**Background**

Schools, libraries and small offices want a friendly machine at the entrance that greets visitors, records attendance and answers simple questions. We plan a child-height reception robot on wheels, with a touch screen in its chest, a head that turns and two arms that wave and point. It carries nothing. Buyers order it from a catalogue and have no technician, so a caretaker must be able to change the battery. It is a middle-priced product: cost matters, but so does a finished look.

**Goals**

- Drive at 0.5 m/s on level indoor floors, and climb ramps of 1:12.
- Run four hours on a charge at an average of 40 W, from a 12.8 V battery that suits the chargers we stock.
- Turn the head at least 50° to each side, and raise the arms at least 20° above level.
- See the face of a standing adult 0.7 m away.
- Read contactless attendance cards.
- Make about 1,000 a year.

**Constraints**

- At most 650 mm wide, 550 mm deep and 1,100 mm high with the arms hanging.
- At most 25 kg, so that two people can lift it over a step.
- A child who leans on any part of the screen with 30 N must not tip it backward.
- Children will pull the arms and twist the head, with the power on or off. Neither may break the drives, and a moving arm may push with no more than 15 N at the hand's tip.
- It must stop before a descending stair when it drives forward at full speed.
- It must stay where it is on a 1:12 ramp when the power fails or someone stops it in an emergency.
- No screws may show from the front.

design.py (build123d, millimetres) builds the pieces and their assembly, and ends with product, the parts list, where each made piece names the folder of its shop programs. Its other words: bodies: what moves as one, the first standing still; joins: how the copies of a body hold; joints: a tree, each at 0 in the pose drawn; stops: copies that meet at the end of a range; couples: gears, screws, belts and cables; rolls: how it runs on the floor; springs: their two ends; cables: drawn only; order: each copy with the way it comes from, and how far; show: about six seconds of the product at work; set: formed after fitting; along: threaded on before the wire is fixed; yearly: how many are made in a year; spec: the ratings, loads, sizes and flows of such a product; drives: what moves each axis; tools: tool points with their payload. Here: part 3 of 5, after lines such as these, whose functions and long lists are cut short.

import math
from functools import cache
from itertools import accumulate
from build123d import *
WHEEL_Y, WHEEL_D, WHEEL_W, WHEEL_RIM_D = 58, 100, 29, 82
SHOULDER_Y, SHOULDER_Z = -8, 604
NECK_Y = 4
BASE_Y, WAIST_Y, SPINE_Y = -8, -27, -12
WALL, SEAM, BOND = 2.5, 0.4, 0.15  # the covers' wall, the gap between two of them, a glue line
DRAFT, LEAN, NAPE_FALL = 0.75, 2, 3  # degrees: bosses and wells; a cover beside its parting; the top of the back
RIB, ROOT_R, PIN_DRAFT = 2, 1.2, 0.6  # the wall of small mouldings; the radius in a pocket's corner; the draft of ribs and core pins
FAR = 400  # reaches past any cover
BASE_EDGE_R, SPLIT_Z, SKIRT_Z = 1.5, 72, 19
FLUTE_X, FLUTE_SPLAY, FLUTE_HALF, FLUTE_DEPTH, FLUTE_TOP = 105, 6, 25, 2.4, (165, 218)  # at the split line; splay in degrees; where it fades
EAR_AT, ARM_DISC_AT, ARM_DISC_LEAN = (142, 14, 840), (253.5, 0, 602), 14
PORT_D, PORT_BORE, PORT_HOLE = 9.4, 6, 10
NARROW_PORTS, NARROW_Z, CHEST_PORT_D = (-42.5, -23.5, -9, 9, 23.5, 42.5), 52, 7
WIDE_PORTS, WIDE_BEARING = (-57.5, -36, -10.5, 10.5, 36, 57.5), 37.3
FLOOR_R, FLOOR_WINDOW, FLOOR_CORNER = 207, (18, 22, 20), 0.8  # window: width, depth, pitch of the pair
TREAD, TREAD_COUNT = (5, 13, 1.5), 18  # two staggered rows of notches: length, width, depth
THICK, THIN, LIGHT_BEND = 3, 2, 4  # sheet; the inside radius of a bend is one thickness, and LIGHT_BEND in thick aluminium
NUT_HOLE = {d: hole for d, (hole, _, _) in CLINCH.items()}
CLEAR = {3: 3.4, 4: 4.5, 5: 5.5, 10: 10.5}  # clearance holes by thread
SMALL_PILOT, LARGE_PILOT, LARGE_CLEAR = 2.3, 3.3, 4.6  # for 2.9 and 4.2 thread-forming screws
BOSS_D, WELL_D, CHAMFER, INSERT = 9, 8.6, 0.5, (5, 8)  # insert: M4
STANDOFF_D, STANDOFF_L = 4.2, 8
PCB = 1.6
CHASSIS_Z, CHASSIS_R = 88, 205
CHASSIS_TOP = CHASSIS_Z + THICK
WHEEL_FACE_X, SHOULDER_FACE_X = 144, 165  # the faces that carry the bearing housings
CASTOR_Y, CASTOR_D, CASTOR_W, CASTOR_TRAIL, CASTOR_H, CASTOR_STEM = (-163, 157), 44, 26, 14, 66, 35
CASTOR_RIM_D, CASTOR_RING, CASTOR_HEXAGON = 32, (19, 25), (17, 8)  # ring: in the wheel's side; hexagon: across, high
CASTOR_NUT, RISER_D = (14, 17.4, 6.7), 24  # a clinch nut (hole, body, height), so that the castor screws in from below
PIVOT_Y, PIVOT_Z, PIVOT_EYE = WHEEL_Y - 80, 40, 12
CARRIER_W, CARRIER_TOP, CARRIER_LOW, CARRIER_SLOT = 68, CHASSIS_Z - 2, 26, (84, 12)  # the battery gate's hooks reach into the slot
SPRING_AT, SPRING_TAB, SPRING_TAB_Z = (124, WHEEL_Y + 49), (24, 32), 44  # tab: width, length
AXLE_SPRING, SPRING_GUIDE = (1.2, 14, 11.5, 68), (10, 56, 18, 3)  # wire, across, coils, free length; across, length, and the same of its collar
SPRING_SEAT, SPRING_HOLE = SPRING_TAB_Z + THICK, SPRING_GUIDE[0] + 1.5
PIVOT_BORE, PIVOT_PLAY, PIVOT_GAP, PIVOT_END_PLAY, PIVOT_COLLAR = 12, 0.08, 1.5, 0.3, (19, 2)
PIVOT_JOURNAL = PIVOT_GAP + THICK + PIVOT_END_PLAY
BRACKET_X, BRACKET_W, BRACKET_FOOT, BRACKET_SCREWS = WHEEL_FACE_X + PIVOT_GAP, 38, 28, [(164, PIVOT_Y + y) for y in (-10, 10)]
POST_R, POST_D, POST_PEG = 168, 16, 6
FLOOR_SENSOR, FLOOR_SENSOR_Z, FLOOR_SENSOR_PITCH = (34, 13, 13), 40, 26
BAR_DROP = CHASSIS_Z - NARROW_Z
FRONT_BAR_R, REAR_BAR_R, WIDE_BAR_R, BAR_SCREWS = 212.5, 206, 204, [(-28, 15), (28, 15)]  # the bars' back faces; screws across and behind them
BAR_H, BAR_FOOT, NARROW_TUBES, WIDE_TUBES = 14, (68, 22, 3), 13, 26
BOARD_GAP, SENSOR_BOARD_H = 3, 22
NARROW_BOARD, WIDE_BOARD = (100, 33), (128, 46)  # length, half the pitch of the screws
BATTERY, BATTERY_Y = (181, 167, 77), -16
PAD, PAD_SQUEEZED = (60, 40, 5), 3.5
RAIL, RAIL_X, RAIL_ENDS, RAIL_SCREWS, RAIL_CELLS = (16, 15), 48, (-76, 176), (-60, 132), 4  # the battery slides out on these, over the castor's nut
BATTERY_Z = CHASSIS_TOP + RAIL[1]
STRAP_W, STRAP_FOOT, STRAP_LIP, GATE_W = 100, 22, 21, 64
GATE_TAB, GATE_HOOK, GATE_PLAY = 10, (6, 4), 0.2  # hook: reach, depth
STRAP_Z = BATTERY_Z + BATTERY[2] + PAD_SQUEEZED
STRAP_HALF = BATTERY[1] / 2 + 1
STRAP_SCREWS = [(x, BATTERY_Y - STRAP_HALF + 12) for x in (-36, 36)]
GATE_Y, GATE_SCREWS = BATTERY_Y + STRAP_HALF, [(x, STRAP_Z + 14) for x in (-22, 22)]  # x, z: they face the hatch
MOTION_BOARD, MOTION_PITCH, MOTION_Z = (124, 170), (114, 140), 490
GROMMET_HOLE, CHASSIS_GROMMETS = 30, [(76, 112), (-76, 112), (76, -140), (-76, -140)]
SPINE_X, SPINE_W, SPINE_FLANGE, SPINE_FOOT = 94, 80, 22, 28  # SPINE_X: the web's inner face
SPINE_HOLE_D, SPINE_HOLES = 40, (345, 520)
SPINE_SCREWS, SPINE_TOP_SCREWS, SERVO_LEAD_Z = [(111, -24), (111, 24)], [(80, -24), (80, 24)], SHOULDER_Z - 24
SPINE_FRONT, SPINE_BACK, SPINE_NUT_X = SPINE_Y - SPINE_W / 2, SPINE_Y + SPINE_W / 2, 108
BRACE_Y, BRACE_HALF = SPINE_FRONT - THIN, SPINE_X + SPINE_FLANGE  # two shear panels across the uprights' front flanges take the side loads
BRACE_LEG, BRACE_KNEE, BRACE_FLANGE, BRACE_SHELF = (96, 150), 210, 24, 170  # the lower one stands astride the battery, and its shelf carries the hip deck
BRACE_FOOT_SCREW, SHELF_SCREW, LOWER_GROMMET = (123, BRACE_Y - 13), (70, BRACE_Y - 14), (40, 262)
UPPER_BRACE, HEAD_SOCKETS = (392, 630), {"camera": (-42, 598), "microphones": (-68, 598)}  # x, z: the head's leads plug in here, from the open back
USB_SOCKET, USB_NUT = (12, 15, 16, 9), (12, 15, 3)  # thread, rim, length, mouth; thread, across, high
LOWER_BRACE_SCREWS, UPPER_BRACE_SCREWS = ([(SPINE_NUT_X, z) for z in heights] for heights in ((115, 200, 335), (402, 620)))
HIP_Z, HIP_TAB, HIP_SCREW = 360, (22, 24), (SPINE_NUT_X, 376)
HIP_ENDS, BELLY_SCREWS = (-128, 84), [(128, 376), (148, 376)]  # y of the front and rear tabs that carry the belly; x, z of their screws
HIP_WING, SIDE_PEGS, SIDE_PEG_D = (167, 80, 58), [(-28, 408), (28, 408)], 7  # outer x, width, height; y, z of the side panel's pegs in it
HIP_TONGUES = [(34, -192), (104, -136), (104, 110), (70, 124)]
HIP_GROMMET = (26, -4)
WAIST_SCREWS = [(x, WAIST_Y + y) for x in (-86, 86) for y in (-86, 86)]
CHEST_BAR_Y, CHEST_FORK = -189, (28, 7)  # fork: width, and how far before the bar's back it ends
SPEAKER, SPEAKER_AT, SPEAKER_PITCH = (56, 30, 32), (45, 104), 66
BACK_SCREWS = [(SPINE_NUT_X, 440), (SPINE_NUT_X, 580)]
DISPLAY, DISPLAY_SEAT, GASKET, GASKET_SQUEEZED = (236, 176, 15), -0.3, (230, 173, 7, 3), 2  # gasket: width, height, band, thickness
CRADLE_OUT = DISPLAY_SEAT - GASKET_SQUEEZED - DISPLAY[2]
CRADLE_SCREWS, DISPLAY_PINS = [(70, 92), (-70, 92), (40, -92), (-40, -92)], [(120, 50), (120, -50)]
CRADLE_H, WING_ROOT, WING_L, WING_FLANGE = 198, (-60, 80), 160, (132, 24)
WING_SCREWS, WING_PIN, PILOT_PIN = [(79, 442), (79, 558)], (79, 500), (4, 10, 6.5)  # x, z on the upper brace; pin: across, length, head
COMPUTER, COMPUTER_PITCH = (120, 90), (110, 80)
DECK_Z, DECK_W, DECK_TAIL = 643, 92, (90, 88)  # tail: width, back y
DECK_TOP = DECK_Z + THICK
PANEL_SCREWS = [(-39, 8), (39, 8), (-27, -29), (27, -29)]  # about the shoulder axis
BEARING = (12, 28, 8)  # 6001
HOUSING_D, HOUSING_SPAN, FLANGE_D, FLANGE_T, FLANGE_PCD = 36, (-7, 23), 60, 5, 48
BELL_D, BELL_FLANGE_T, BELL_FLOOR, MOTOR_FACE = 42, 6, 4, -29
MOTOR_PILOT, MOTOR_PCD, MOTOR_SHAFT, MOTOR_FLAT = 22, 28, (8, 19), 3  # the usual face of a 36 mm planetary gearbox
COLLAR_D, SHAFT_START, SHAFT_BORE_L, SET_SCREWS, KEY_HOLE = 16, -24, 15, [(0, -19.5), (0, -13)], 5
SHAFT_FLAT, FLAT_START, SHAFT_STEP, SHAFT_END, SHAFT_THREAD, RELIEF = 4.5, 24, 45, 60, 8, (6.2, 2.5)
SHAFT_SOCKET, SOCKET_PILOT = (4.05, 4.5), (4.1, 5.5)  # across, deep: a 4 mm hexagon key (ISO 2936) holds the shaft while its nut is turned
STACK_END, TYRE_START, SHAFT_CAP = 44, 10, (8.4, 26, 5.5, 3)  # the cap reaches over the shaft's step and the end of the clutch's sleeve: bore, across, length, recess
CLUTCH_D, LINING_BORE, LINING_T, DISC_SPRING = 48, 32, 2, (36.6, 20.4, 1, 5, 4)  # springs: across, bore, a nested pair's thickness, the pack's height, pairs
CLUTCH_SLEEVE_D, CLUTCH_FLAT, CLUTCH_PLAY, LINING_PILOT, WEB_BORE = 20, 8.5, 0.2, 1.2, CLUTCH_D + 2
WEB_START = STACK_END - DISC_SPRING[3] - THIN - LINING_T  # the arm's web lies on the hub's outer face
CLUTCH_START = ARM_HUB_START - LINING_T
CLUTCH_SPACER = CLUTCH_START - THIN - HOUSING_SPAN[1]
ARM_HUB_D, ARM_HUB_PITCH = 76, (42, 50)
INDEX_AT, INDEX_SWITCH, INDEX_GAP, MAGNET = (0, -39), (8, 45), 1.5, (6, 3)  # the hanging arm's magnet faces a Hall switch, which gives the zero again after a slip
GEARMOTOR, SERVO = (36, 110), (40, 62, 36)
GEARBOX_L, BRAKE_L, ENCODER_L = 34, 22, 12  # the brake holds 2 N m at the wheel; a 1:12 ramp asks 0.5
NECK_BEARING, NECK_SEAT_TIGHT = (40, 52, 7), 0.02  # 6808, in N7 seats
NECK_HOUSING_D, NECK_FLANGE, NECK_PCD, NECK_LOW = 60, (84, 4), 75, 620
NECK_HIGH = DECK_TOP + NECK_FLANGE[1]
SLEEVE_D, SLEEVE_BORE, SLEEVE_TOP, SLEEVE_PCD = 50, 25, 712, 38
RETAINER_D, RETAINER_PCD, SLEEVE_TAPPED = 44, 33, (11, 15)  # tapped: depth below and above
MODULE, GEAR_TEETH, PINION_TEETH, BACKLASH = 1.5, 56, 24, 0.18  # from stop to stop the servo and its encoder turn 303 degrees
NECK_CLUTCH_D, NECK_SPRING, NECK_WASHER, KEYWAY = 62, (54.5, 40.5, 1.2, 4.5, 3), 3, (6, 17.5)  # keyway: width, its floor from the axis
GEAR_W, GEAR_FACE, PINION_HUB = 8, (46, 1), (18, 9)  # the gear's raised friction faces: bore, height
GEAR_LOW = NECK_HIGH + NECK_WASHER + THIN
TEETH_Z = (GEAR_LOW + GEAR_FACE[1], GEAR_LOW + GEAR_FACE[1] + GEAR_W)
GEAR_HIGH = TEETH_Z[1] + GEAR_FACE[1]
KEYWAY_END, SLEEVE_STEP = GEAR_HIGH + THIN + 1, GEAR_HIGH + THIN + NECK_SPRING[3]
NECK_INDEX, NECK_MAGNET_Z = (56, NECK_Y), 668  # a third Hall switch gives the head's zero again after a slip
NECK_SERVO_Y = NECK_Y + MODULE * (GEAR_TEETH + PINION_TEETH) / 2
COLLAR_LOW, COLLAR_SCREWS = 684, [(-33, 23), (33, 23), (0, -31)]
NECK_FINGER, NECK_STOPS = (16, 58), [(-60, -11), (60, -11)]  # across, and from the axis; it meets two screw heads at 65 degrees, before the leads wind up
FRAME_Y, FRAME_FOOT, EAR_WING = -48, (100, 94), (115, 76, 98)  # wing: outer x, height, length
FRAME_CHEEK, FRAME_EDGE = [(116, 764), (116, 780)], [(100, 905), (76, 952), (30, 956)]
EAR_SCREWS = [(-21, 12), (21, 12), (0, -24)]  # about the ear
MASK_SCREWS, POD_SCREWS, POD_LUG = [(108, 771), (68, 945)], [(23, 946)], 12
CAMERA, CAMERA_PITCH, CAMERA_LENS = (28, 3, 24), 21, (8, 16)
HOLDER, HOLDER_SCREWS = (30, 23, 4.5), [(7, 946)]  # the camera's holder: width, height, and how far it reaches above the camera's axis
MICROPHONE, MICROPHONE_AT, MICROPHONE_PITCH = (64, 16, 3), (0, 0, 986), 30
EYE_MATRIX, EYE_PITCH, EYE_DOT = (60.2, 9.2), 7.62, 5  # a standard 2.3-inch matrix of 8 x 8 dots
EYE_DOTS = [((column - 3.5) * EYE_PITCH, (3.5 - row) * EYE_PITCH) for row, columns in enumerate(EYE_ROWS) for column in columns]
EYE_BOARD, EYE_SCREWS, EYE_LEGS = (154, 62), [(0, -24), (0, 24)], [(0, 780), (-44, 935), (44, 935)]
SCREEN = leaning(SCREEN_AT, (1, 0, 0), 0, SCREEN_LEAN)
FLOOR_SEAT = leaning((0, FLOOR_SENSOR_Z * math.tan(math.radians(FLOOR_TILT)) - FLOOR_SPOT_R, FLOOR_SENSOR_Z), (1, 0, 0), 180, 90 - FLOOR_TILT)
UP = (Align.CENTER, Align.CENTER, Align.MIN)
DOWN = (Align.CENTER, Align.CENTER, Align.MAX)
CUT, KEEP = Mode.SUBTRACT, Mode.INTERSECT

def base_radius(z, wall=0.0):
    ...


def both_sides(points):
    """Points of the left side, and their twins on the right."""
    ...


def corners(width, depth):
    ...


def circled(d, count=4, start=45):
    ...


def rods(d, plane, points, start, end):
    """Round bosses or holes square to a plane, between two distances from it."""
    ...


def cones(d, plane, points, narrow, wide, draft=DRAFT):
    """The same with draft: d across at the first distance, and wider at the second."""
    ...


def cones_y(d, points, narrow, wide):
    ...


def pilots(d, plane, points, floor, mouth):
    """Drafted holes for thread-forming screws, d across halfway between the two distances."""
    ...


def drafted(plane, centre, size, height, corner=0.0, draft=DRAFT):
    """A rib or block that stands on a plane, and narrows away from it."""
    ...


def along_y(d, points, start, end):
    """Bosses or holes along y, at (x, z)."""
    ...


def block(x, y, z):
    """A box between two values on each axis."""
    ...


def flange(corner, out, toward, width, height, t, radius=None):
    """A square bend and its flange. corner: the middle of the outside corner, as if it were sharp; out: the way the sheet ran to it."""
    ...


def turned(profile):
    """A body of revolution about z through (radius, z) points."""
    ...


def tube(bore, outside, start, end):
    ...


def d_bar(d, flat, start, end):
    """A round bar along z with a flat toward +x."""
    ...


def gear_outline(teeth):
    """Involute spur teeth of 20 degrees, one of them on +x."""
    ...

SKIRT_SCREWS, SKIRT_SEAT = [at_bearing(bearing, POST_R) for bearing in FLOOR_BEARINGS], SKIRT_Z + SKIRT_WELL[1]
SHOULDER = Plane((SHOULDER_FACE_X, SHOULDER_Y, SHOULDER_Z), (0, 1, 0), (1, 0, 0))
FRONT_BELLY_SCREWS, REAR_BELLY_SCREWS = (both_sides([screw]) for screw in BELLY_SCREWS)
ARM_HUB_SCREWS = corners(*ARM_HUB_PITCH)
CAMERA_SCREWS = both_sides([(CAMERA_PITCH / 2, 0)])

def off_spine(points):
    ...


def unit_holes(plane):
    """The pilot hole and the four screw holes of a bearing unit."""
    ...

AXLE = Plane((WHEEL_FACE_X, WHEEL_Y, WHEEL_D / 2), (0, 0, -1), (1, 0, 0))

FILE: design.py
def make_axle_carrier():  # a channel over both motors; each cheek reaches forward to its pivot, and back to the tab that its spring stands on
    (tab_w, tab_l), spring_y, bend = SPRING_TAB, SPRING_AT[1], 2 * THICK
    front, rear, top, root = WHEEL_Y - CARRIER_W / 2, WHEEL_Y + CARRIER_W / 2, CARRIER_TOP - bend, SPRING_TAB_Z + bend
    nose, heel, tab = PIVOT_Y - PIVOT_EYE, WHEEL_Y + FLANGE_D / 2, (spring_y - tab_w / 2, spring_y + tab_w / 2)
    with BuildPart() as part:
        with BuildSketch(Plane.YZ.offset(WHEEL_FACE_X)) as cheek:
            Polygon((rear, top), (front, top), (nose, PIVOT_Z + PIVOT_EYE), (nose, PIVOT_Z - PIVOT_EYE), (heel, CARRIER_LOW), (heel, root + THICK),
                    (tab[0], root + THICK), (tab[0], root), (tab[1], root), (tab[1], root + 16), align=None)
            fillet(cheek.vertices().filter_by(lambda v: v.X < front or v.Y < root), PIVOT_EYE - 2)
        extrude(amount=-THICK)
        add(block((0, WHEEL_FACE_X - bend), (front, rear), (CARRIER_TOP - THICK, CARRIER_TOP)))
        add(flange((WHEEL_FACE_X, WHEEL_Y, CARRIER_TOP), (1, 0, 0), (0, 0, -1), CARRIER_W, bend + 1, THICK))
        add(flange((WHEEL_FACE_X, spring_y, SPRING_TAB_Z), (0, 0, -1), (-1, 0, 0), tab_w, tab_l, THICK))
        fillet(part.edges().filter_by(Axis.Z).filter_by_position(Axis.X, WHEEL_FACE_X - tab_l - 1, WHEEL_FACE_X - tab_l + 1), tab_w / 2 - 1)
        add(unit_holes(AXLE) + rods(NUT_HOLE[5], Plane.YZ, [(PIVOT_Y, PIVOT_Z)], 0, FAR) + rods(SPRING_HOLE, Plane.XY, [SPRING_AT], SPRING_TAB_Z, SPRING_SEAT), mode=CUT)
        mirror(about=Plane.YZ)
        with BuildSketch(Plane.XY.offset(CARRIER_TOP)):
            with Locations((0, GATE_Y)):
                SlotOverall(*CARRIER_SLOT)
        extrude(amount=-THICK, mode=CUT)
    return part.part


def make_pivot_bracket():  # the left one, about y = 0
    top = CHASSIS_Z - 2 * THICK
    with BuildPart() as part:
        with BuildSketch(Plane.YZ.offset(BRACKET_X)) as cheek:
            with Locations((0, top)):
                Rectangle(BRACKET_W, top - PIVOT_Z + PIVOT_EYE, align=(Align.CENTER, Align.MAX))
            fillet(cheek.vertices().group_by(Axis.Y)[0], PIVOT_EYE)
            with Locations((0, PIVOT_Z)):
                Circle(PIVOT_BORE / 2, mode=CUT)
        extrude(amount=THICK)
        add(flange((BRACKET_X, 0, CHASSIS_Z), (0, 0, 1), (1, 0, 0), BRACKET_W, BRACKET_FOOT, THICK))
        add(rods(CLEAR[5], Plane.XY, [(x, y - PIVOT_Y) for x, y in BRACKET_SCREWS], CHASSIS_Z - THICK, CHASSIS_Z), mode=CUT)
    return part.part


def collared_tube(bore, d, length, collar_d, collar_l):
    a, b, c, top = bore / 2, d / 2, collar_d / 2, length + collar_l
    return turned([(a, 0), (b - CHAMFER, 0), (b, CHAMFER), (b, length), (c, length), (c, top), (a, top)])


def make_pivot_bush():  # screwed fast to the carrier, it turns in the bracket
    return collared_tube(CLEAR[5], PIVOT_BORE - PIVOT_PLAY, PIVOT_JOURNAL, *PIVOT_COLLAR)


def make_spring_guide():  # it hangs from the chassis, and its collar ends the carrier's drop
    return collared_tube(CLEAR[5], *SPRING_GUIDE)


def make_axle_spring():
    wire, across, _, _ = AXLE_SPRING
    return tube(across - 2 * wire, across, 0, CHASSIS_Z - SPRING_SEAT)


def rail_body(wall=0.0):
    (width, height), (front, rear) = RAIL, RAIL_ENDS
    return drafted(Plane.XY.offset(CHASSIS_TOP), (0, (front + rear) / 2), (width - 2 * wall, rear - front - 2 * wall), height - wall)


def make_battery_rail():  # about its own middle line: a ribbed channel, open below
    (width, height), (front, rear), screws = RAIL, RAIL_ENDS, [(0, y) for y in RAIL_SCREWS]
    pitch = (rear - front - RIB) / RAIL_CELLS
    cell = drafted(Plane.XY.offset(CHASSIS_TOP), (0, (front + rear) / 2), (width - 2 * RIB, pitch - RIB), height - RIB, RIB)
    with BuildPart() as part:
        add(rail_body())
        chamfer(part.edges().group_by(Axis.Z)[-1].sort_by(Axis.Y)[-1], RIB)
        with GridLocations(0, pitch, 1, RAIL_CELLS):
            add(cell.fillet(ROOT_R, cell.edges().group_by(Axis.Z)[-1]), mode=CUT)
        add(cones(BOSS_D - 1.5, Plane.XY, screws, CHASSIS_TOP, BATTERY_Z - 1))
        add(pilots(LARGE_PILOT, Plane.XY, screws, BATTERY_Z, CHASSIS_TOP), mode=CUT)
    return part.part


def make_battery_strap():  # about the battery's middle; its foot lies under the battery, and the gate holds its free end
    top, leg, screws = STRAP_Z + THIN, STRAP_HALF + THIN, [(x, y - BATTERY_Y) for x, y in STRAP_SCREWS]
    with BuildPart() as part:
        add(block((-STRAP_W / 2, STRAP_W / 2), (2 * THIN - leg, STRAP_HALF - 2 * THIN), (STRAP_Z, top)))
        add(flange((0, STRAP_HALF, STRAP_Z), (0, 1, 0), (0, 0, 1), GATE_W, STRAP_LIP, THIN))
        add(flange((0, -leg, top), (0, -1, 0), (0, 0, -1), STRAP_W, top - CHASSIS_TOP - 2 * THIN, THIN))
        add(flange((0, -leg, CHASSIS_TOP), (0, 0, -1), (0, 1, 0), STRAP_W, STRAP_FOOT, THIN))
        with BuildSketch(Plane.XZ):
            with Locations((0, (top + CHASSIS_TOP) / 2)):
                RectangleRounded(STRAP_W - 40, 44, 8)
        extrude(amount=FAR, both=True, mode=CUT)
        add(rods(CLEAR[4], Plane.XY, screws, CHASSIS_TOP, CHASSIS_TOP + THIN) + rods(8, Plane.XY, screws, STRAP_Z, top), mode=CUT)  # the driver passes the top
        add(along_y(NUT_HOLE[4], GATE_SCREWS, 0, FAR), mode=CUT)
    return part.part

def make_battery_gate():  # dropped into the chassis and slid sideways, it hooks under it; its screws keep it there and hold the strap down on the battery
    (reach, depth), half, catch = GATE_HOOK, GATE_TAB / 2, -THICK - GATE_PLAY
    with BuildPart() as part:
        with BuildSketch(Plane.XZ.offset(-GATE_Y)):
            with Locations((0, CHASSIS_TOP)):
                RectangleRounded(GATE_W, STRAP_Z + STRAP_LIP - CHASSIS_TOP, 3, align=(Align.CENTER, Align.MIN))
            with Locations([(x, CHASSIS_TOP) for x, _ in GATE_SCREWS]):
                Polygon((-half, 0), (-half, catch - depth), (half + reach, catch - depth), (half + reach, catch - 2 * CHAMFER), (half + reach - 2, catch), (half, catch), (half, 0), align=None)
            with Locations((0, (STRAP_Z + CHASSIS_TOP) / 2)):
                RectangleRounded(GATE_W - 30, 56, 8, mode=CUT)
            with Locations(GATE_SCREWS):
                Circle(CLEAR[4] / 2, mode=CUT)
        extrude(amount=-THIN)
    return part.part


def make_spine_upright():  # the left one, about y = 0
    inner, outer, flat = SPINE_X, SPINE_X + THIN, SPINE_W - 4 * THIN
    low, high = CHASSIS_TOP + 2 * THIN, DECK_Z - 2 * THIN
    with BuildPart() as part:
        with BuildSketch(Plane.YZ.offset(inner)):
            with Locations((0, (low + high) / 2)):
                Rectangle(flat, high - low)
            with Locations((0, 255), (0, 435)):
                SlotOverall(80, 36, rotation=90, mode=CUT)
            with Locations([(0, z) for z in SPINE_HOLES]):
                Circle(SPINE_HOLE_D / 2, mode=CUT)
            with Locations((0, SERVO_LEAD_Z)):
                Circle(GROMMET_HOLE / 2, mode=CUT)
        extrude(amount=THIN)
        for side in (-1, 1):
            add(flange((inner, side * SPINE_W / 2, (low + high) / 2), (0, side, 0), (1, 0, 0), high - low - 6 * THIN, SPINE_FLANGE, THIN))
        add(flange((inner, 0, CHASSIS_TOP), (0, 0, -1), (1, 0, 0), flat, SPINE_FOOT, THIN))
        add(flange((outer, 0, DECK_Z), (0, 0, 1), (-1, 0, 0), flat, SPINE_FOOT - 2, THIN))
        add(rods(CLEAR[5], Plane.XY, SPINE_SCREWS, CHASSIS_TOP, low) + rods(NUT_HOLE[4], Plane.XY, SPINE_TOP_SCREWS, high, DECK_Z), mode=CUT)
        add(along_y(NUT_HOLE[4], [*BACK_SCREWS, HIP_SCREW, *LOWER_BRACE_SCREWS, *UPPER_BRACE_SCREWS], -SPINE_W, SPINE_W), mode=CUT)
    return part.part


BRACE = Plane.XZ.offset(-SPINE_FRONT)


def make_lower_brace():
    (inner, outer), low, high, lintel = BRACE_LEG, CHASSIS_TOP + 2 * THIN, HIP_Z - 2 * THIN, STRAP_Z + THIN + 1
    edge = [(inner, lintel), (inner, low), (outer, low), (outer, low + 10), (BRACE_HALF, BRACE_KNEE), (BRACE_HALF, high - 8), (BRACE_SHELF / 2, high - 8), (BRACE_SHELF / 2, high)]
    with BuildPart() as part:
        with BuildSketch(BRACE) as panel:
            Polygon(*edge, *((-x, z) for x, z in edge[::-1]), align=None)
            fillet(panel.vertices().filter_by(lambda v: abs(v.Y - lintel) < 0.1), 6)
            for d, points in ((CLEAR[4], LOWER_BRACE_SCREWS), (GROMMET_HOLE, [LOWER_GROMMET])):
                with Locations(both_sides(points)):
                    Circle(d / 2, mode=CUT)
        extrude(amount=THIN)
        for side in (-1, 1):
            add(flange((side * (inner + outer) / 2, SPINE_FRONT, CHASSIS_TOP), (0, 0, -1), (0, -1, 0), outer - inner, BRACE_FLANGE, THIN))
        add(flange((0, SPINE_FRONT, HIP_Z), (0, 0, 1), (0, -1, 0), BRACE_SHELF, BRACE_FLANGE, THIN))
        add(rods(CLEAR[5], Plane.XY, both_sides([BRACE_FOOT_SCREW]), CHASSIS_TOP, low) + rods(NUT_HOLE[4], Plane.XY, both_sides([SHELF_SCREW]), high, HIP_Z), mode=CUT)
    return part.part


def make_upper_brace():  # it carries the motion board and the head's sockets behind, and the screen's cradle on two pins in front
    (pin_x, pin_z), pin_hole = WING_PIN, PILOT_PIN[0] + 0.1
    with BuildPart() as part:
        with BuildSketch(BRACE):
            with Locations((0, sum(UPPER_BRACE) / 2)):
                RectangleRounded(2 * BRACE_HALF, UPPER_BRACE[1] - UPPER_BRACE[0], 5)
            with Locations((0, MOTION_Z)):
                RectangleRounded(80, 110, 20, mode=CUT)
                with Locations(corners(*MOTION_PITCH)):
                    Circle(STANDOFF_D / 2, mode=CUT)
            for d, points in ((CLEAR[4], both_sides(UPPER_BRACE_SCREWS + WING_SCREWS)), (USB_SOCKET[0] + 0.3, list(HEAD_SOCKETS.values())), (pin_hole, [WING_PIN])):
                with Locations(points):
                    Circle(d / 2, mode=CUT)
            with Locations((-pin_x, pin_z)):
                SlotCenterToCenter(3, pin_hole, mode=CUT)
        extrude(amount=THIN)
    return part.part


CHEST_BAR_SCREWS = [(across, CHEST_BAR_Y + behind) for across, behind in BAR_SCREWS]
SPEAKER_SCREWS = both_sides([(SPEAKER_AT[0] + side * SPEAKER_PITCH / 2, SPEAKER_AT[1]) for side in (-1, 1)])


def make_hip_deck():  # it lies on the lower brace's shelf, and its tabs come against the uprights from behind
    (tab_w, tab_h), (wing_x, wing_w, wing_h) = HIP_TAB, HIP_WING
    tabs = both_sides([(BELLY_SCREWS[0][0], HIP_ENDS[0], -1), (BELLY_SCREWS[1][0], HIP_ENDS[1], 1), (HIP_SCREW[0], SPINE_BACK, -1)])
    (front_x, front_y), (rear_x, rear_y) = ((x + tab_w / 2, y - way * (2 * THIN + 4)) for x, y, way in tabs[:4:2])
    edge = [(front_x, front_y), (rear_x, -wing_w / 2), (rear_x, rear_y)]
    with BuildPart() as part:
        with BuildSketch(Plane.XY.offset(HIP_Z)) as deck:
            Polygon(*HIP_TONGUES, *((-x, y) for x, y in HIP_TONGUES[::-1]), align=None)
            fillet(deck.vertices(), 12)
            Polygon(*edge, *((-x, y) for x, y in edge[::-1]), align=None)
            Rectangle(2 * (wing_x - 2 * THIN), wing_w)
            with Locations(both_sides([(SPINE_X + 2, SPINE_Y)])):
                RectangleRounded(2 * SPINE_FOOT, SPINE_W + 4 * THIN + 6, 3, mode=CUT)  # the uprights pass here
            with Locations([(x, y - way * (2 * THIN + 2)) for x, y, way in tabs]):
                Rectangle(tab_w, 4)
            with Locations((0, -115)):
                RectangleRounded(110, 70, 20, mode=CUT)
        extrude(amount=THIN)
        add([flange((x, y, HIP_Z), (0, way, 0), (0, 0, 1), tab_w, tab_h, THIN) for x, y, way in tabs])
        add(along_y(CLEAR[4], both_sides([HIP_SCREW]) + FRONT_BELLY_SCREWS, -FAR, FAR) + along_y(NUT_HOLE[4], REAR_BELLY_SCREWS, 0, FAR), mode=CUT)
        add([flange((side * wing_x, 0, HIP_Z), (side, 0, 0), (0, 0, 1), wing_w, wing_h, THIN) for side in (-1, 1)])
        add(rods(SIDE_PEG_D + 0.3, Plane.YZ, SIDE_PEGS, -FAR, FAR), mode=CUT)
        for d, points in ((LARGE_CLEAR, WAIST_SCREWS), (CLEAR[4], both_sides([SHELF_SCREW])), (NUT_HOLE[4], CHEST_BAR_SCREWS), (NUT_HOLE[3], SPEAKER_SCREWS),
                          (GROMMET_HOLE, both_sides([HIP_GROMMET]))):
            with Locations(points):
                Hole(d / 2)
    return part.part


def make_screen_cradle():  # in the screen's own frame; its wings end in flanges that lie on the upper brace
    back, root, (low, high), own = CRADLE_OUT - THIN, SPINE_X - 2 * THIN, WING_ROOT, SCREEN.location.inverse()
    with BuildPart() as part:
        with BuildSketch(Plane.XY.offset(back)):
            RectangleRounded(2 * root - 16, CRADLE_H, 5)
            with Locations((0, (low + high) / 2)):
                Rectangle(2 * root, high - low)
            RectangleRounded(84, 110, 12, mode=CUT)
        extrude(amount=THIN)
        add([flange((side * SPINE_X, (low + high) / 2, CRADLE_OUT), (side, 0, 0), (0, 0, -1), high - low, WING_L, THIN) for side in (-1, 1)])
        add([own * block((-FAR, FAR), (BRACE_Y - 2 * THIN, FAR), (0, 2 * FAR)), *rods(56, Plane.YZ, [(0, CRADLE_OUT - 52)], -FAR, FAR)], mode=CUT)
        add([own * flange((side * SPINE_X, BRACE_Y, WING_PIN[1]), (0, 1, 0), (-side, 0, 0), *WING_FLANGE, THIN) for side in (-1, 1)])
        for d, points in ((NUT_HOLE[4], WING_SCREWS), (PILOT_PIN[0], [WING_PIN])):
            add([own * hole for hole in along_y(d, both_sides(points), BRACE_Y - THIN, BRACE_Y)], mode=CUT)
        add(rods(CLEAR[3], Plane.XY, CRADLE_SCREWS, back, CRADLE_OUT) + rods(STANDOFF_D, Plane.XY, corners(*COMPUTER_PITCH), back, CRADLE_OUT), mode=CUT)
    return part.part


def make_shoulder_beam():
    root, (tail_w, tail_y) = SHOULDER_FACE_X - 2 * THICK, DECK_TAIL
    drop, radius = DECK_TOP - SHOULDER_Z + DECK_W / 2 + 4, 30
    with BuildPart() as part:
        with BuildSketch(Plane.XY.offset(DECK_Z)):
            with Locations((0, SHOULDER_Y)):
                Rectangle(2 * root, DECK_W)
            with Locations((0, tail_y)):
                RectangleRounded(tail_w, tail_y, 12, align=(Align.CENTER, Align.MAX))
        extrude(amount=THICK)
        for side in (-1, 1):
            add(flange((side * SHOULDER_FACE_X, SHOULDER_Y, DECK_TOP), (side, 0, 0), (0, 0, -1), DECK_W, drop, THICK))
        fillet(part.edges().filter_by(Axis.X).group_by(Axis.Z)[0], radius)
        holes = unit_holes(SHOULDER) + rods(NUT_HOLE[4], SHOULDER, PANEL_SCREWS, -THICK, 0) + rods(INDEX_SWITCH[0], SHOULDER, [INDEX_AT], -THICK, 0)
        add(holes + [hole.mirror(Plane.YZ) for hole in holes], mode=CUT)
        with Locations((0, NECK_Y, DECK_TOP)):
            Hole(NECK_HOUSING_D / 2 + 0.1)
            with Locations(circled(NECK_PCD)):
                Hole(NUT_HOLE[4] / 2)
        with Locations((0, NECK_SERVO_Y, DECK_TOP)):
            Hole(MOTOR_PILOT / 2 + 0.1)
            with Locations(circled(MOTOR_PCD)):
                Hole(CLEAR[3] / 2)
        add(rods(CLEAR[4], Plane.XY, off_spine(SPINE_TOP_SCREWS), DECK_Z, DECK_TOP) + rods(NUT_HOLE[5], Plane.XY, NECK_STOPS, DECK_Z, DECK_TOP), mode=CUT)
        add(rods(INDEX_SWITCH[0], Plane.XY, [NECK_INDEX], DECK_Z, DECK_TOP), mode=CUT)
    return part.part


def make_head_frame():
    (foot_w, foot_l), (wing_x, wing_h, wing_l), low = FRAME_FOOT, EAR_WING, SLEEVE_TOP + THICK + LIGHT_BEND
    root, ear_y, ear_z = wing_x - THICK - LIGHT_BEND, *EAR_AT[1:]
    edge = [(foot_w / 2, low), (foot_w / 2, low + 6), *FRAME_CHEEK, (root - 8, ear_z - wing_h / 2 - 8), (root - 8, ear_z - wing_h / 2), (root, ear_z - wing_h / 2),
            (root, ear_z + wing_h / 2), (root - 8, ear_z + wing_h / 2), *FRAME_EDGE]
    with BuildPart() as part:
        with BuildSketch(Plane.XZ.offset(-FRAME_Y)):
            Polygon(*edge, *((-x, z) for x, z in edge[::-1]), align=None)
            with Locations(both_sides([(45, 852)])):
                RectangleRounded(62, 112, 14, mode=CUT)
            with Locations((0, 754)):
                SlotOverall(72, 30, mode=CUT)
            for d, points in ((LARGE_CLEAR, both_sides(MASK_SCREWS)), (NUT_HOLE[4], EYE_LEGS), (NUT_HOLE[3], both_sides(POD_SCREWS + HOLDER_SCREWS))):
                with Locations(points):
                    Circle(d / 2, mode=CUT)
        extrude(amount=-THICK)
        add(flange((0, FRAME_Y, SLEEVE_TOP), (0, 0, -1), (0, 1, 0), foot_w, foot_l, THICK, LIGHT_BEND))
        for side in (-1, 1):
            add(flange((side * wing_x, FRAME_Y, ear_z), (side, 0, 0), (0, 1, 0), wing_h, wing_l, THICK, LIGHT_BEND))
        fillet(part.edges().filter_by(Axis.X).group_by(Axis.Y)[-1].filter_by(lambda e: e.length < 2 * THICK), 16)
        add(rods(NUT_HOLE[4], Plane.YZ, [(ear_y + y, ear_z + z) for y, z in EAR_SCREWS], -FAR, FAR), mode=CUT)
        foot = Plane((0, NECK_Y, SLEEVE_TOP))
        add(rods(SLEEVE_BORE + 2, foot, [(0, 0)], 0, THICK) + rods(CLEAR[4], foot, circled(SLEEVE_PCD), 0, THICK), mode=CUT)
        add(rods(CLEAR[3], Plane.XY, COLLAR_SCREWS, SLEEVE_TOP, SLEEVE_TOP + THICK), mode=CUT)
    return part.part


# ================================================================ bearing unit, along its own z
def seated_housing(outside, span, bearing, flange_d, flange_span, tight=0.0):
    """The section of a flanged housing with a bearing seat in each end."""
    (low, high), (_, seat_d, width), r, c = span, bearing, outside / 2, CHAMFER
    seat, shoulder = (seat_d - tight) / 2, seat_d / 2 - 2
    top = [(r, flange_span[1]), (r, high - c), (r - c, high)] if flange_span[1] < high else []
    return [(seat + c, low), (r - c, low), (r, low + c), (r, flange_span[0]), (flange_d / 2, flange_span[0]), (flange_d / 2, flange_span[1] - c),
            (flange_d / 2 - c, flange_span[1]), *top, (seat + c, high), (seat, high - c), (seat, high - width), (shoulder, high - width),
            (shoulder, low + width), (seat, low + width), (seat, low + c)]


def make_bearing_housing():
    with BuildPart() as part:
        add(turned(seated_housing(HOUSING_D, HOUSING_SPAN, BEARING, FLANGE_D, (0, FLANGE_T))))
        with Locations(circled(FLANGE_PCD)):
            Hole(CLEAR[4] / 2)
    return part.part


def make_motor_bell():
    bore, floor, back, c = HOUSING_D / 2 + 0.03, MOTOR_FACE + BELL_FLOOR, -THICK - BELL_FLANGE_T, CHAMFER
    pilot = MOTOR_PILOT / 2 + 0.03
    with BuildPart() as part:
        add(turned([(pilot, floor), (pilot, MOTOR_FACE + c), (pilot + c, MOTOR_FACE), (BELL_D / 2 - c, MOTOR_FACE), (BELL_D / 2, MOTOR_FACE + c), (BELL_D / 2, back),
                    (FLANGE_D / 2, back), (FLANGE_D / 2, -THICK - c), (FLANGE_D / 2 - c, -THICK), (bore + c, -THICK), (bore, -THICK - c), (bore, floor)]))
        add(rods(4, Plane.XY, circled(FLANGE_PCD), back, 0) + rods(CLEAR[3], Plane.XY, circled(MOTOR_PCD), MOTOR_FACE, floor), mode=CUT)
        add(rods(KEY_HOLE, Plane.YZ, SET_SCREWS, 0, BELL_D), mode=CUT)  # for the set screws and their key
    return part.part


def make_drive_shaft():
    collar, journal, thread, bore, c = COLLAR_D / 2, BEARING[0] / 2, SHAFT_THREAD / 2, MOTOR_SHAFT[0] / 2 + 0.01, CHAMFER
    floor, (relief_d, relief_w) = SHAFT_START + SHAFT_BORE_L, RELIEF
    pilot, pilot_floor = SOCKET_PILOT[0] / 2, SHAFT_END - SOCKET_PILOT[1]
    with BuildPart() as part:
        add(turned([(0, floor + 2.3), (bore, floor), (bore, SHAFT_START + c), (bore + c, SHAFT_START), (collar - c, SHAFT_START), (collar, SHAFT_START + c),
                    (collar, HOUSING_SPAN[0]), (journal, HOUSING_SPAN[0]), (journal, SHAFT_STEP - c), (journal - c, SHAFT_STEP), (relief_d / 2, SHAFT_STEP),
                    (relief_d / 2, SHAFT_STEP + relief_w), (thread, SHAFT_STEP + relief_w), (thread, SHAFT_END - 1), (thread - 1, SHAFT_END), (0, SHAFT_END)]))
        add(block((SHAFT_FLAT, COLLAR_D), (-COLLAR_D, COLLAR_D), (FLAT_START, SHAFT_END)), mode=CUT)
        add(rods(4, Plane.YZ, SET_SCREWS, 0, COLLAR_D), mode=CUT)
        add(turned([(0, SHAFT_END), (0, pilot_floor - 0.6 * pilot), (pilot, pilot_floor), (pilot, SHAFT_END)]), mode=CUT)
        add(drive_recess(SHAFT_SOCKET[0], SHAFT_END, SHAFT_SOCKET[1]), mode=CUT)
    return part.part


def spacer(bore, outside, length):
    a, b, c = bore / 2, outside / 2, 0.3
    return turned([(a, 0), (b, 0), (b, length - c), (b - c, length), (a + c, length), (a, length - c)])


BEARING_SPACER_L = HOUSING_SPAN[1] - HOUSING_SPAN[0] - 2 * BEARING[2]


def make_bearing_spacer():
    return spacer(BEARING[0] + 0.2, COLLAR_D, BEARING_SPACER_L)


def make_clutch_spacer():
    return spacer(BEARING[0] + 0.2, COLLAR_D, CLUTCH_SPACER)


def make_shaft_cap():  # it passes the nut's force round the shaft's step, to the wheel or the clutch's sleeve
    (bore, outside, length, recess), step, c = SHAFT_CAP, (CLUTCH_SLEEVE_D + CLUTCH_PLAY) / 2, 0.3
    return turned([(step, 0), (outside / 2 - c, 0), (outside / 2, c), (outside / 2, length - c), (outside / 2 - c, length), (bore / 2, length), (bore / 2, recess), (step, recess)])


def make_castor_riser():
    return spacer(CLEAR[10], RISER_D, CHASSIS_Z - CASTOR_H)


def keyed_plate(d, flat):
    with BuildPart() as part:
        Cylinder(CLUTCH_D / 2, THIN, align=UP)
        add(d_bar(d + CLUTCH_PLAY, flat + CLUTCH_PLAY / 2, 0, THIN), mode=CUT)
    return part.part


def make_clutch_plate():
    return keyed_plate(BEARING[0], SHAFT_FLAT)


def make_pressure_plate():
    return keyed_plate(CLUTCH_SLEEVE_D, CLUTCH_FLAT)


CLUTCH_SLEEVE_L, CLUTCH_JOURNAL = STACK_END + SHAFT_CAP[3] - CLUTCH_START, WEB_START - CLUTCH_START + LINING_PILOT


def make_clutch_sleeve():  # its journal centres the arm's hub and both linings; its neck, on whose flat the pressure plate slides, centres the springs even when they are free
    bore, journal, neck, c = BEARING[0] / 2 + 0.05, (LINING_BORE - CLUTCH_PLAY) / 2, CLUTCH_SLEEVE_D / 2, 0.3
    with BuildPart() as part:
        add(turned([(bore, 0), (journal, 0), (journal, CLUTCH_JOURNAL - c), (journal - c, CLUTCH_JOURNAL), (neck, CLUTCH_JOURNAL), (neck, CLUTCH_SLEEVE_L - c),
                    (neck - c, CLUTCH_SLEEVE_L), (bore + c, CLUTCH_SLEEVE_L), (bore, CLUTCH_SLEEVE_L - c)]))
        add(block((CLUTCH_FLAT, CLUTCH_D), (-CLUTCH_D, CLUTCH_D), (CLUTCH_JOURNAL, CLUTCH_SLEEVE_L)), mode=CUT)
    return part.part


def make_arm_hub():
    with BuildPart() as part:
        with BuildSketch():
            Circle(ARM_HUB_D / 2)
            with Locations(INDEX_AT):
                Circle(MAGNET[0])
        extrude(amount=THICK)
        for d, points in ((LINING_BORE, [(0, 0)]), (MAGNET[0] + 0.1, [INDEX_AT]), (3, ARM_HUB_SCREWS)):
            with Locations(points):
                Hole(d / 2)
    return part.part


# ================================================================ neck, about its axis
def make_neck_housing():
    with BuildPart() as part:
        add(turned(seated_housing(NECK_HOUSING_D, (NECK_LOW, NECK_HIGH), NECK_BEARING, NECK_FLANGE[0], (DECK_TOP, NECK_HIGH), NECK_SEAT_TIGHT)))
        add(rods(CLEAR[4], Plane.XY, circled(NECK_PCD), DECK_TOP, NECK_HIGH), mode=CUT)
    return part.part


def make_neck_sleeve():
    bore, journal, r, c = SLEEVE_BORE / 2, NECK_BEARING[0] / 2, SLEEVE_D / 2, CHAMFER
    with BuildPart() as part:
        add(turned([(bore + c, NECK_LOW), (journal - c, NECK_LOW), (journal, NECK_LOW + c), (journal, SLEEVE_STEP), (r, SLEEVE_STEP), (r, SLEEVE_TOP - c),
                    (r - c, SLEEVE_TOP), (bore + c, SLEEVE_TOP), (bore, SLEEVE_TOP - c), (bore, NECK_LOW + c)]))
        add(rods(4, Plane.XY, circled(SLEEVE_PCD), SLEEVE_TOP - SLEEVE_TAPPED[1], SLEEVE_TOP), mode=CUT)
        add(rods(3, Plane.XY, circled(RETAINER_PCD, 3, 90), NECK_LOW, NECK_LOW + SLEEVE_TAPPED[0]), mode=CUT)
        with BuildSketch(Plane.XZ.offset(KEYWAY[1])):
            SlotCenterPoint((0, NECK_LOW), (0, KEYWAY_END), KEYWAY[0])
        extrude(amount=journal, mode=CUT)
    return part.part


def make_neck_spacer():
    return spacer(NECK_BEARING[0] + 0.2, RETAINER_D, NECK_HIGH - NECK_LOW - 2 * NECK_BEARING[2])


def make_neck_retainer():
    with BuildPart() as part:
        Cylinder(RETAINER_D / 2, THIN, align=UP)
        Hole(SLEEVE_BORE / 2 + CHAMFER)
        with Locations(circled(RETAINER_PCD, 3, 90)):
            Hole(CLEAR[3] / 2)
    return part.part


def make_neck_washer():  # it carries the clutch on the upper bearing's inner ring
    return spacer(NECK_BEARING[0] + 0.2, RETAINER_D, NECK_WASHER)


def make_neck_clutch_plate():
    width, floor = KEYWAY
    with BuildPart() as part:
        with BuildSketch():
            Circle(NECK_CLUTCH_D / 2)
            Circle((NECK_BEARING[0] + CLUTCH_PLAY) / 2, mode=CUT)
            with Locations((0, -floor - 2 * CLUTCH_PLAY)):
                Rectangle(width - CLUTCH_PLAY, width, align=(Align.CENTER, Align.MAX))
        extrude(amount=THIN)
    return part.part


def make_neck_gear():
    with BuildPart() as part:
        extrude(Plane.XY.offset(TEETH_Z[0]) * gear_outline(GEAR_TEETH), amount=GEAR_W)
        add(tube(GEAR_FACE[0], NECK_CLUTCH_D, GEAR_LOW, GEAR_HIGH))
        add(rods(NECK_BEARING[0] + 0.1, Plane.XY, [(0, 0)], GEAR_LOW, GEAR_HIGH), mode=CUT)
    return part.part


PINION_SCREW_Z = TEETH_Z[0] - PINION_HUB[1] / 2


def make_neck_pinion():
    (hub_d, hub_l), bore, top = PINION_HUB, MOTOR_SHAFT[0] / 2 + 0.01, TEETH_Z[1] + 1
    low = TEETH_Z[0] - hub_l
    with BuildPart() as part:
        extrude(Plane.XY.offset(TEETH_Z[0]) * gear_outline(PINION_TEETH), amount=top - TEETH_Z[0])
        add(rods(hub_d, Plane.XY, [(0, 0)], low, TEETH_Z[0]))
        add(turned([(0, low), (bore + CHAMFER, low), (bore, low + CHAMFER), (bore, top), (0, top)]), mode=CUT)
        add(rods(4, Plane.YZ, [(0, PINION_SCREW_Z)], 0, hub_d), mode=CUT)
    return part.part


# ================================================================ sensor holders and boards
def sensor_bar(ports, board, drop, tubes):
    """A plate with its back face at y = 0 and a tube for each port, on a foot that lies so far above them."""
    (length, screw), (width, reach, thick), draft = board, BAR_FOOT, math.tan(math.radians(DRAFT))
    places, screws = [(x, 0) for x in ports], both_sides([(screw, 0)])
    with BuildPart() as part:
        for y in (0, reach):
            with BuildSketch(Plane.XZ.offset(-y)):
                with Locations((0, drop)):
                    Rectangle(width - 2 * y * draft, thick + (reach / 2 - y) * draft, align=(Align.CENTER, Align.MAX))
        loft(ruled=True)
        with BuildSketch(Plane.XZ) as plate:
            RectangleRounded(length, BAR_H, 2)
            Rectangle(width, drop, align=(Align.CENTER, Align.MIN))
            fillet([plate.vertices().sort_by_distance((x, BAR_H / 2, 0))[0] for x in (-width / 2, width / 2)], 2)
        extrude(amount=thick)
        fillet(part.edges().sort_by_distance((0, 0, drop - thick))[0], ROOT_R)
        add(cones_y(PORT_D, places, -tubes, -1) + cones_y(5.5, screws, BOARD_GAP, -1) + cones_y(5.5, screws, -2 * thick, -1))
        add(cones_y(PORT_BORE, places, 0, -tubes) + along_y(SMALL_PILOT, screws, BOARD_GAP, -tubes) + rods(CLEAR[4], Plane.XY, BAR_SCREWS, 0, drop), mode=CUT)
    return part.part


def make_narrow_sensor_bar():
    return sensor_bar(NARROW_PORTS, NARROW_BOARD, BAR_DROP, NARROW_TUBES)


def make_wide_sensor_bar():  # its tubes end flush with the base
    with BuildPart() as part:
        add(sensor_bar(WIDE_PORTS, WIDE_BOARD, CHASSIS_Z - SPLIT_Z, WIDE_TUBES))
        add(rods(2 * base_radius(SPLIT_Z) - FLUTE_DEPTH, Plane.XY, [(0, WIDE_BAR_R)], -FAR, FAR), mode=KEEP)
    return part.part


POST_LOW, POST_BOSS, SHELF_T = SKIRT_SEAT + WALL, (8, 16), 3  # boss: across, depth of its hole
POST_ENDS = (POST_LOW, 1), (CHASSIS_Z, -1)
FLOOR_SENSOR_SCREWS = both_sides([(FLOOR_SENSOR_PITCH / 2, 0)])


def post_holes():
    return [hole for end, way in POST_ENDS for hole in pilots(LARGE_PILOT, Plane.XY, [(0, -POST_R)], end + way * POST_BOSS[1], end)]


def make_sensor_post():  # about the base's axis: a stem of cross section, which carries the skirt, and a floor sensor on its leaning shelf
    (width, depth, _), tip = FLOOR_SENSOR, (WALL - POST_D * math.tan(math.radians(DRAFT))) / 2
    with BuildPart() as part:
        add(drafted(Plane(FLOOR_SEAT.origin, FLOOR_SEAT.y_dir, FLOOR_SEAT.x_dir), (0, 0), (depth, 2 * SHELF_T + 0.25), width / 2))
        split(bisect_by=FLOOR_SEAT)
        mirror(about=Plane.YZ)
        with BuildSketch(Plane((0, -POST_R, POST_LOW))) as cross:
            Polygon((0, -WALL / 2), (POST_D / 2, -tip), (POST_D / 2, tip), (0, WALL / 2), (-POST_D / 2, tip), (-POST_D / 2, -tip), align=None)
            Rectangle(WALL, POST_D)
            fillet(cross.vertices().sort_by_distance((0, 0, 0))[:4], ROOT_R)
        extrude(amount=CHASSIS_Z - POST_LOW)
        with Locations(FLOOR_SEAT):
            Box(WALL, depth - 1, 20, align=UP)
        for end, way in POST_ENDS:
            add(rods(POST_BOSS[0], Plane.XY, [(0, -POST_R)], end, end + way * (POST_BOSS[1] + RIB)))
        add(rods(WALL - 0.1, Plane.XY, [(0, POST_PEG - POST_R)], CHASSIS_Z, CHASSIS_Z + 2.5))
        add(post_holes(), mode=CUT)
        with BuildSketch(FLOOR_SEAT):
            with GridLocations(width, 0, 2, 1):
                SlotCenterToCenter(width - FLOOR_SENSOR_PITCH, CLEAR[3])
        extrude(amount=SHELF_T + 1, mode=CUT)
    return part.part


def bare_board(length, width, holes):
    with BuildPart() as part:
        with BuildSketch():
            RectangleRounded(length, width, 3)
            with Locations(holes):
                Circle(1.6, mode=CUT)
        extrude(amount=PCB)
    return part.part


def make_motion_board():
    return bare_board(*MOTION_BOARD, corners(*MOTION_PITCH))


def make_eye_board():
    return bare_board(*EYE_BOARD, EYE_SCREWS)


def make_narrow_sensor_board():
    return bare_board(NARROW_BOARD[0], SENSOR_BOARD_H, both_sides([(NARROW_BOARD[1], 0)]))


def make_wide_sensor_board():
    return bare_board(WIDE_BOARD[0], SENSOR_BOARD_H, both_sides([(WIDE_BOARD[1], 0)]))


def make_battery_pad():
    with BuildPart() as part:
        with BuildSketch():
            RectangleRounded(*PAD[:2], 4)
        extrude(amount=PAD[2])
    return part.part


def make_screen_gasket():
    width, height, band, thick = GASKET
    with BuildPart() as part:
        with BuildSketch():
            RectangleRounded(width, height, 3)
            RectangleRounded(width - 2 * band, height - 2 * band + 2, 1, mode=CUT)
        extrude(amount=thick)
    return part.part


# ================================================================ bought parts
HEADS = {("ISO4762", 3): (5.5, 3, 2.5), ("ISO4762", 4): (7, 4, 3), ("ISO4762", 5): (8.5, 5, 4), ("ISO7380", 3): (5.7, 1.65, 2),
         ("ISO7380", 4): (7.6, 2.2, 2.5), ("TAPPING", 2.9): (5.5, 2.4, 2), ("TAPPING", 4.2): (8, 3.5, 3)}  # across, high, drive


def drive_recess(across, top, depth):
    with BuildPart() as recess:
        with BuildSketch(Plane.XY.offset(top)):
            RegularPolygon(across / 2, 6, major_radius=False)
        extrude(amount=-depth)
    return recess.part

@cache
def make_screw(name):
    """A screw by its standard's name, such as ISO4762 M4x12."""
    standard, size = name.split()
    d, length = map(float, size.lstrip("M").split("x"))
    r, tip = d / 2, (0.1 * d, 0.8 * d) if standard == "TAPPING" else (0.38 * d, 0.12 * d)
    shank = [(0, -length), (tip[0], -length), (r, tip[1] - length), (r, 0)]
    with BuildPart() as part:
        if standard == "ISO4026":
            add(turned([*shank, (0, 0)]))
            add(drive_recess(r, 0, 0.4 * d), mode=CUT)
        else:
            across, high, drive = HEADS[standard, d]
            straight, crown = {"ISO4762": (0.9, 0.45), "ISO7380": (0.3, 0.27), "TAPPING": (0.55, 0.33)}[standard]
            add(turned([*shank, (across / 2, 0), (across / 2, straight * high), (crown * across, high), (0, high)]))
            add(drive_recess(drive, high, 0.55 * high), mode=CUT)
    return part.part


def make_nut(d, across, high, collar=0):
    with BuildPart() as part:
        add(drive_recess(across, high, high))
        if collar:
            add(turned([(0, high), (across / 2 - 0.4, high), (across / 2 - 1.3, high + collar), (0, high + collar)]))
        Hole(d / 2)
    return part.part


def make_clinch_nut(d, shank, body, high):
    return turned([(d / 2, -0.9), (shank / 2, -0.9), (shank / 2, 0), (body / 2, 0), (body / 2, high), (d / 2, high)])


def make_rings(bearing, split):
    """Inner and outer ring of a shielded ball bearing."""
    bore, outside, width = bearing
    return tube(bore, split, 0, width), tube(split + 0.2, outside, 0, width)


def make_disc_spring(outside, bore, thick, high, pairs):
    """Nested pairs, rim to rim and bore to bore in turn; the top one bears with its bore."""
    a, b, pitch = bore / 2, outside / 2, high / pairs
    cone = [(a, 0), (a + 1, 0), (b, pitch - thick), (b, pitch), (b - 1, pitch), (a, thick)]
    with BuildPart() as part:
        add([turned([(r, high - k * pitch - (pitch - z if k % 2 else z)) for r, z in cone]) for k in range(pairs)])
    return part.part


def make_pin(d, length, head):  # the sheet flows into a groove and a knurl under its head
    return turned([(0, -1), (head / 2, -1), (head / 2, 0), (d / 2, 0), (d / 2, length - 2), (d / 2 - 1, length), (0, length)])


def make_eye_dots():
    size, depth = EYE_MATRIX
    with BuildPart() as part:
        with Locations((0, 0, -depth)):
            Box(size - 2, size - 2, 1, align=UP)
        add(rods(EYE_DOT, Plane.XY, EYE_DOTS, -depth, 0))
    return part.part


def make_eye_matrix():
    size, depth = EYE_MATRIX
    with BuildPart() as part:
        Box(size, size, depth, align=DOWN)
        add(make_eye_dots(), mode=CUT)
    return part.part


MOTOR_SCREWS = circled(MOTOR_PCD)


def motor_face():
    """The holes in a gearbox's face: the output's, and four M3."""
    return rods(MOTOR_SHAFT[0] + 0.1, Plane.XY, [(0, 0)], MOTOR_FACE - 10, 0) + rods(3, Plane.XY, MOTOR_SCREWS, MOTOR_FACE - 8, MOTOR_FACE)


def make_gearmotor():  # gearbox, motor, brake and encoder, in a row
    (d, length), z = GEARMOTOR, MOTOR_FACE
    r, can, motor, encoder = d / 2, d / 2 - 0.6, z - GEARBOX_L, z - length + ENCODER_L
    with BuildPart() as part:
        add(turned([(0, z + 2), (MOTOR_PILOT / 2, z + 2), (MOTOR_PILOT / 2, z), (r, z), (r, motor), (can, motor), (can, encoder + BRAKE_L), (r, encoder + BRAKE_L),
                    (r, encoder), (r - 2, encoder), (r - 2, z - length), (0, z - length)]))
        add(block((-7, 7), (-d / 2, d / 2), (z - length + 2, z - length + 9)))  # its sockets
        add(motor_face(), mode=CUT)
    return part.part


def make_servo():
    width, length, depth = SERVO
    with BuildPart() as part:
        with BuildSketch(Plane.XY.offset(MOTOR_FACE)):
            with Locations((0, (width - length) / 2)):
                RectangleRounded(width, length, 5)
        extrude(amount=-depth)
        add(rods(MOTOR_PILOT, Plane.XY, [(0, 0)], MOTOR_FACE, MOTOR_FACE + 2))
        add([block((-11, 11), (-27, -21), (MOTOR_FACE - depth, MOTOR_FACE - depth + 1)), *motor_face()], mode=CUT)  # two bus sockets
    return part.part


def make_motor_output():
    d, length = MOTOR_SHAFT
    with BuildPart() as part:
        add(rods(d, Plane.XY, [(0, 0)], MOTOR_FACE - 10, MOTOR_FACE + 4))
        add(d_bar(d, MOTOR_FLAT, MOTOR_FACE + 4, MOTOR_FACE + length))
    return part.part


def make_wheel_hub():  # dished, over the bearing housing
    start, inner, outer, rim, boss = HOUSING_SPAN[1], TYRE_START + 0.5, TYRE_START + WHEEL_W - 0.5, WHEEL_RIM_D / 2, SHAFT_CAP[1] / 2
    with BuildPart() as part:
        add(turned([(0, start), (COLLAR_D / 2, start), (COLLAR_D / 2, start + 2), (rim - 7, start + 5), (rim - 5, inner), (rim, inner), (rim, outer), (rim - 14, outer),
                    (rim - 17, outer - 4), (boss + 2, outer - 4), (boss, STACK_END), (0, STACK_END)]))
        add(d_bar(BEARING[0] + 0.05, SHAFT_FLAT + 0.05, start + 1.5, STACK_END), mode=CUT)
        add(rods(BEARING[0] + 0.05, Plane.XY, [(0, 0)], start, start + 1.5), mode=CUT)
    return part.part


def make_tyre():
    length, width, depth = TREAD
    with BuildPart() as part:
        add(tube(WHEEL_RIM_D, WHEEL_D, TYRE_START, TYRE_START + WHEEL_W))
        fillet(part.edges().filter_by(GeomType.CIRCLE).group_by(SortBy.RADIUS)[-1], 4)
        for row, z in enumerate((TYRE_START, TYRE_START + WHEEL_W - width)):
            with Locations((0, 0, z)):
                with PolarLocations(WHEEL_D / 2, TREAD_COUNT, (row + 0.5) * 180 / TREAD_COUNT):
                    Box(2 * depth, length, width, align=UP, mode=CUT)
    return part.part


FORK_TOP, CASTOR_TIP = CASTOR_H - CASTOR_HEXAGON[1], CASTOR_H + CASTOR_STEM


def make_castor_stem():
    """The fixed part of a castor: its M10 stem, and the hexagon that a spanner turns it by."""
    with BuildPart() as part:
        add(turned([(0, FORK_TOP - 7), (5, FORK_TOP - 7), (5, CASTOR_TIP - 1), (4, CASTOR_TIP), (0, CASTOR_TIP)]))
        add(drive_recess(CASTOR_HEXAGON[0], CASTOR_H, CASTOR_HEXAGON[1]))
    return part.part


def make_castor_fork():
    half, axle = CASTOR_W / 2 + 0.3, (CASTOR_TRAIL, CASTOR_D / 2)
    with BuildPart() as part:
        with BuildSketch(Plane.YZ.offset(half)):
            Polygon((-12, FORK_TOP - 6), (axle[0] - 7, axle[1] - 7), (axle[0] + 7, axle[1] - 7), (axle[0] + 7, axle[1] + 4), (12, FORK_TOP - 6), align=None)
        extrude(amount=1.5)
        mirror(about=Plane.YZ)
        add(rods(40, Plane.XY, [(0, 0)], FORK_TOP - 7, FORK_TOP) + rods(6, Plane.YZ, [axle], -half - 1, half + 1))
        add(rods(10.1, Plane.XY, [(0, 0)], FORK_TOP - 7, FORK_TOP), mode=CUT)
    return part.part


def make_castor_wheel():
    with BuildPart() as part:
        Cylinder(CASTOR_D / 2, CASTOR_W)
        fillet(part.edges().filter_by(GeomType.CIRCLE), 4)
        add([tube(10, CASTOR_RIM_D, side * (CASTOR_W / 2 - 1.5), side * CASTOR_W) for side in (-1, 1)], mode=CUT)
        add(tube(*CASTOR_RING, CHAMFER - CASTOR_W / 2, CASTOR_W / 2 - CHAMFER))
        Hole(3.05)
    return part.part


BATTERY_POLES = [(x, BATTERY[2] - 22) for x in (-76, 76)]


def make_battery():
    with BuildPart() as part:
        Box(*BATTERY, align=UP)
        fillet(part.edges().filter_by(Axis.Y), 3)
        add(along_y(12, BATTERY_POLES, 0, BATTERY[1] / 2 + 5))
    return part.part


def make_grommet(sheet):
    a, b, c = GROMMET_HOLE / 2 - 3, GROMMET_HOLE / 2, GROMMET_HOLE / 2 + 1.2
    return turned([(a, -2), (b, -2), (c, -1), (c, 0), (b, 0), (b, sheet), (c + 1, sheet), (c + 1, sheet + 2), (a, sheet + 2)])


def make_slab(width, height, depth, corner):
    with BuildPart() as part:
        with BuildSketch():
            RectangleRounded(width, height, corner)
        extrude(amount=depth)
    return part.part


COMPUTER_SOCKETS = {"left speaker": (-33, -1), "power": (-11, -1), "service": (11, -1), "right speaker": (33, -1),  # x; lower or upper edge
                    "camera": (-22, 1), "screen": (0, 1), "microphones": (22, 1)}


def make_computer():
    with BuildPart() as part:
        add(bare_board(*COMPUTER, corners(*COMPUTER_PITCH)))
        with Locations((0, 0, PCB)):
            Box(50, 44, 4, align=UP)
            with GridLocations(6, 0, 9, 1):
                Box(2, 44, 14, align=UP)  # heat sink
        with Locations([(x, side * (COMPUTER[1] / 2 - 7), PCB) for x, side in COMPUTER_SOCKETS.values()]):
            Box(14, 14, 8, align=UP)
    return part.part


def make_loudspeaker():  # it faces +y
    with BuildPart() as part:
        Box(*SPEAKER, align=UP)
        with BuildSketch():
            SlotOverall(SPEAKER_PITCH + 9, 9)
        extrude(amount=2)
        add(along_y(SPEAKER[2] - 6, [(0, SPEAKER[2] / 2)], SPEAKER[1] / 2 - 2, SPEAKER[1]), mode=CUT)
        with GridLocations(SPEAKER_PITCH, 0, 2, 1):
            Hole(CLEAR[3] / 2)
    return part.part


def make_camera():  # it looks along +z from the face of its board
    width, depth, height = CAMERA
    with BuildPart() as part:
        Box(width, height, depth, align=DOWN)
        with Locations(CAMERA_SCREWS):
            Hole(1.6)
        Cylinder(CAMERA_LENS[0] / 2, CAMERA_LENS[1], align=UP)
    return part.part


def make_microphones():
    with BuildPart() as part:
        Box(*MICROPHONE, align=UP)
        with GridLocations(MICROPHONE_PITCH, 0, 2, 1):
            Hole(CLEAR[3] / 2)
    return part.part


def make_floor_sensor():  # it hangs from z = 0
    with BuildPart() as part:
        Box(*FLOOR_SENSOR, align=DOWN)
        with GridLocations(FLOOR_SENSOR_PITCH, 0, 2, 1):
            Hole(1.5, 6)
        with Locations(both_sides([(FLOOR_WINDOW[2] / 2, 0, -FLOOR_SENSOR[2])])):
            Hole(4, 1)
    return part.part


def make_stop_button():  # 22 mm panel hole
    return turned([(0, -36), (10, -36), (10, -12), (11, -12), (11, 0), (14.5, 0), (14.5, 7), (10, 7), (10, 11), (20, 11), (20, 16), (15, 20), (0, 21)])


def make_socket(d, rim, length, bore):
    """A round panel socket with a thread for its nut."""
    return turned([(0, -length), (d / 2 - 0.75, -length), (d / 2 - 0.75, -8), (d / 2, -8), (d / 2, 0), (rim / 2, 0), (rim / 2, 2), (bore / 2, 2), (bore / 2, -7), (0, -7)])
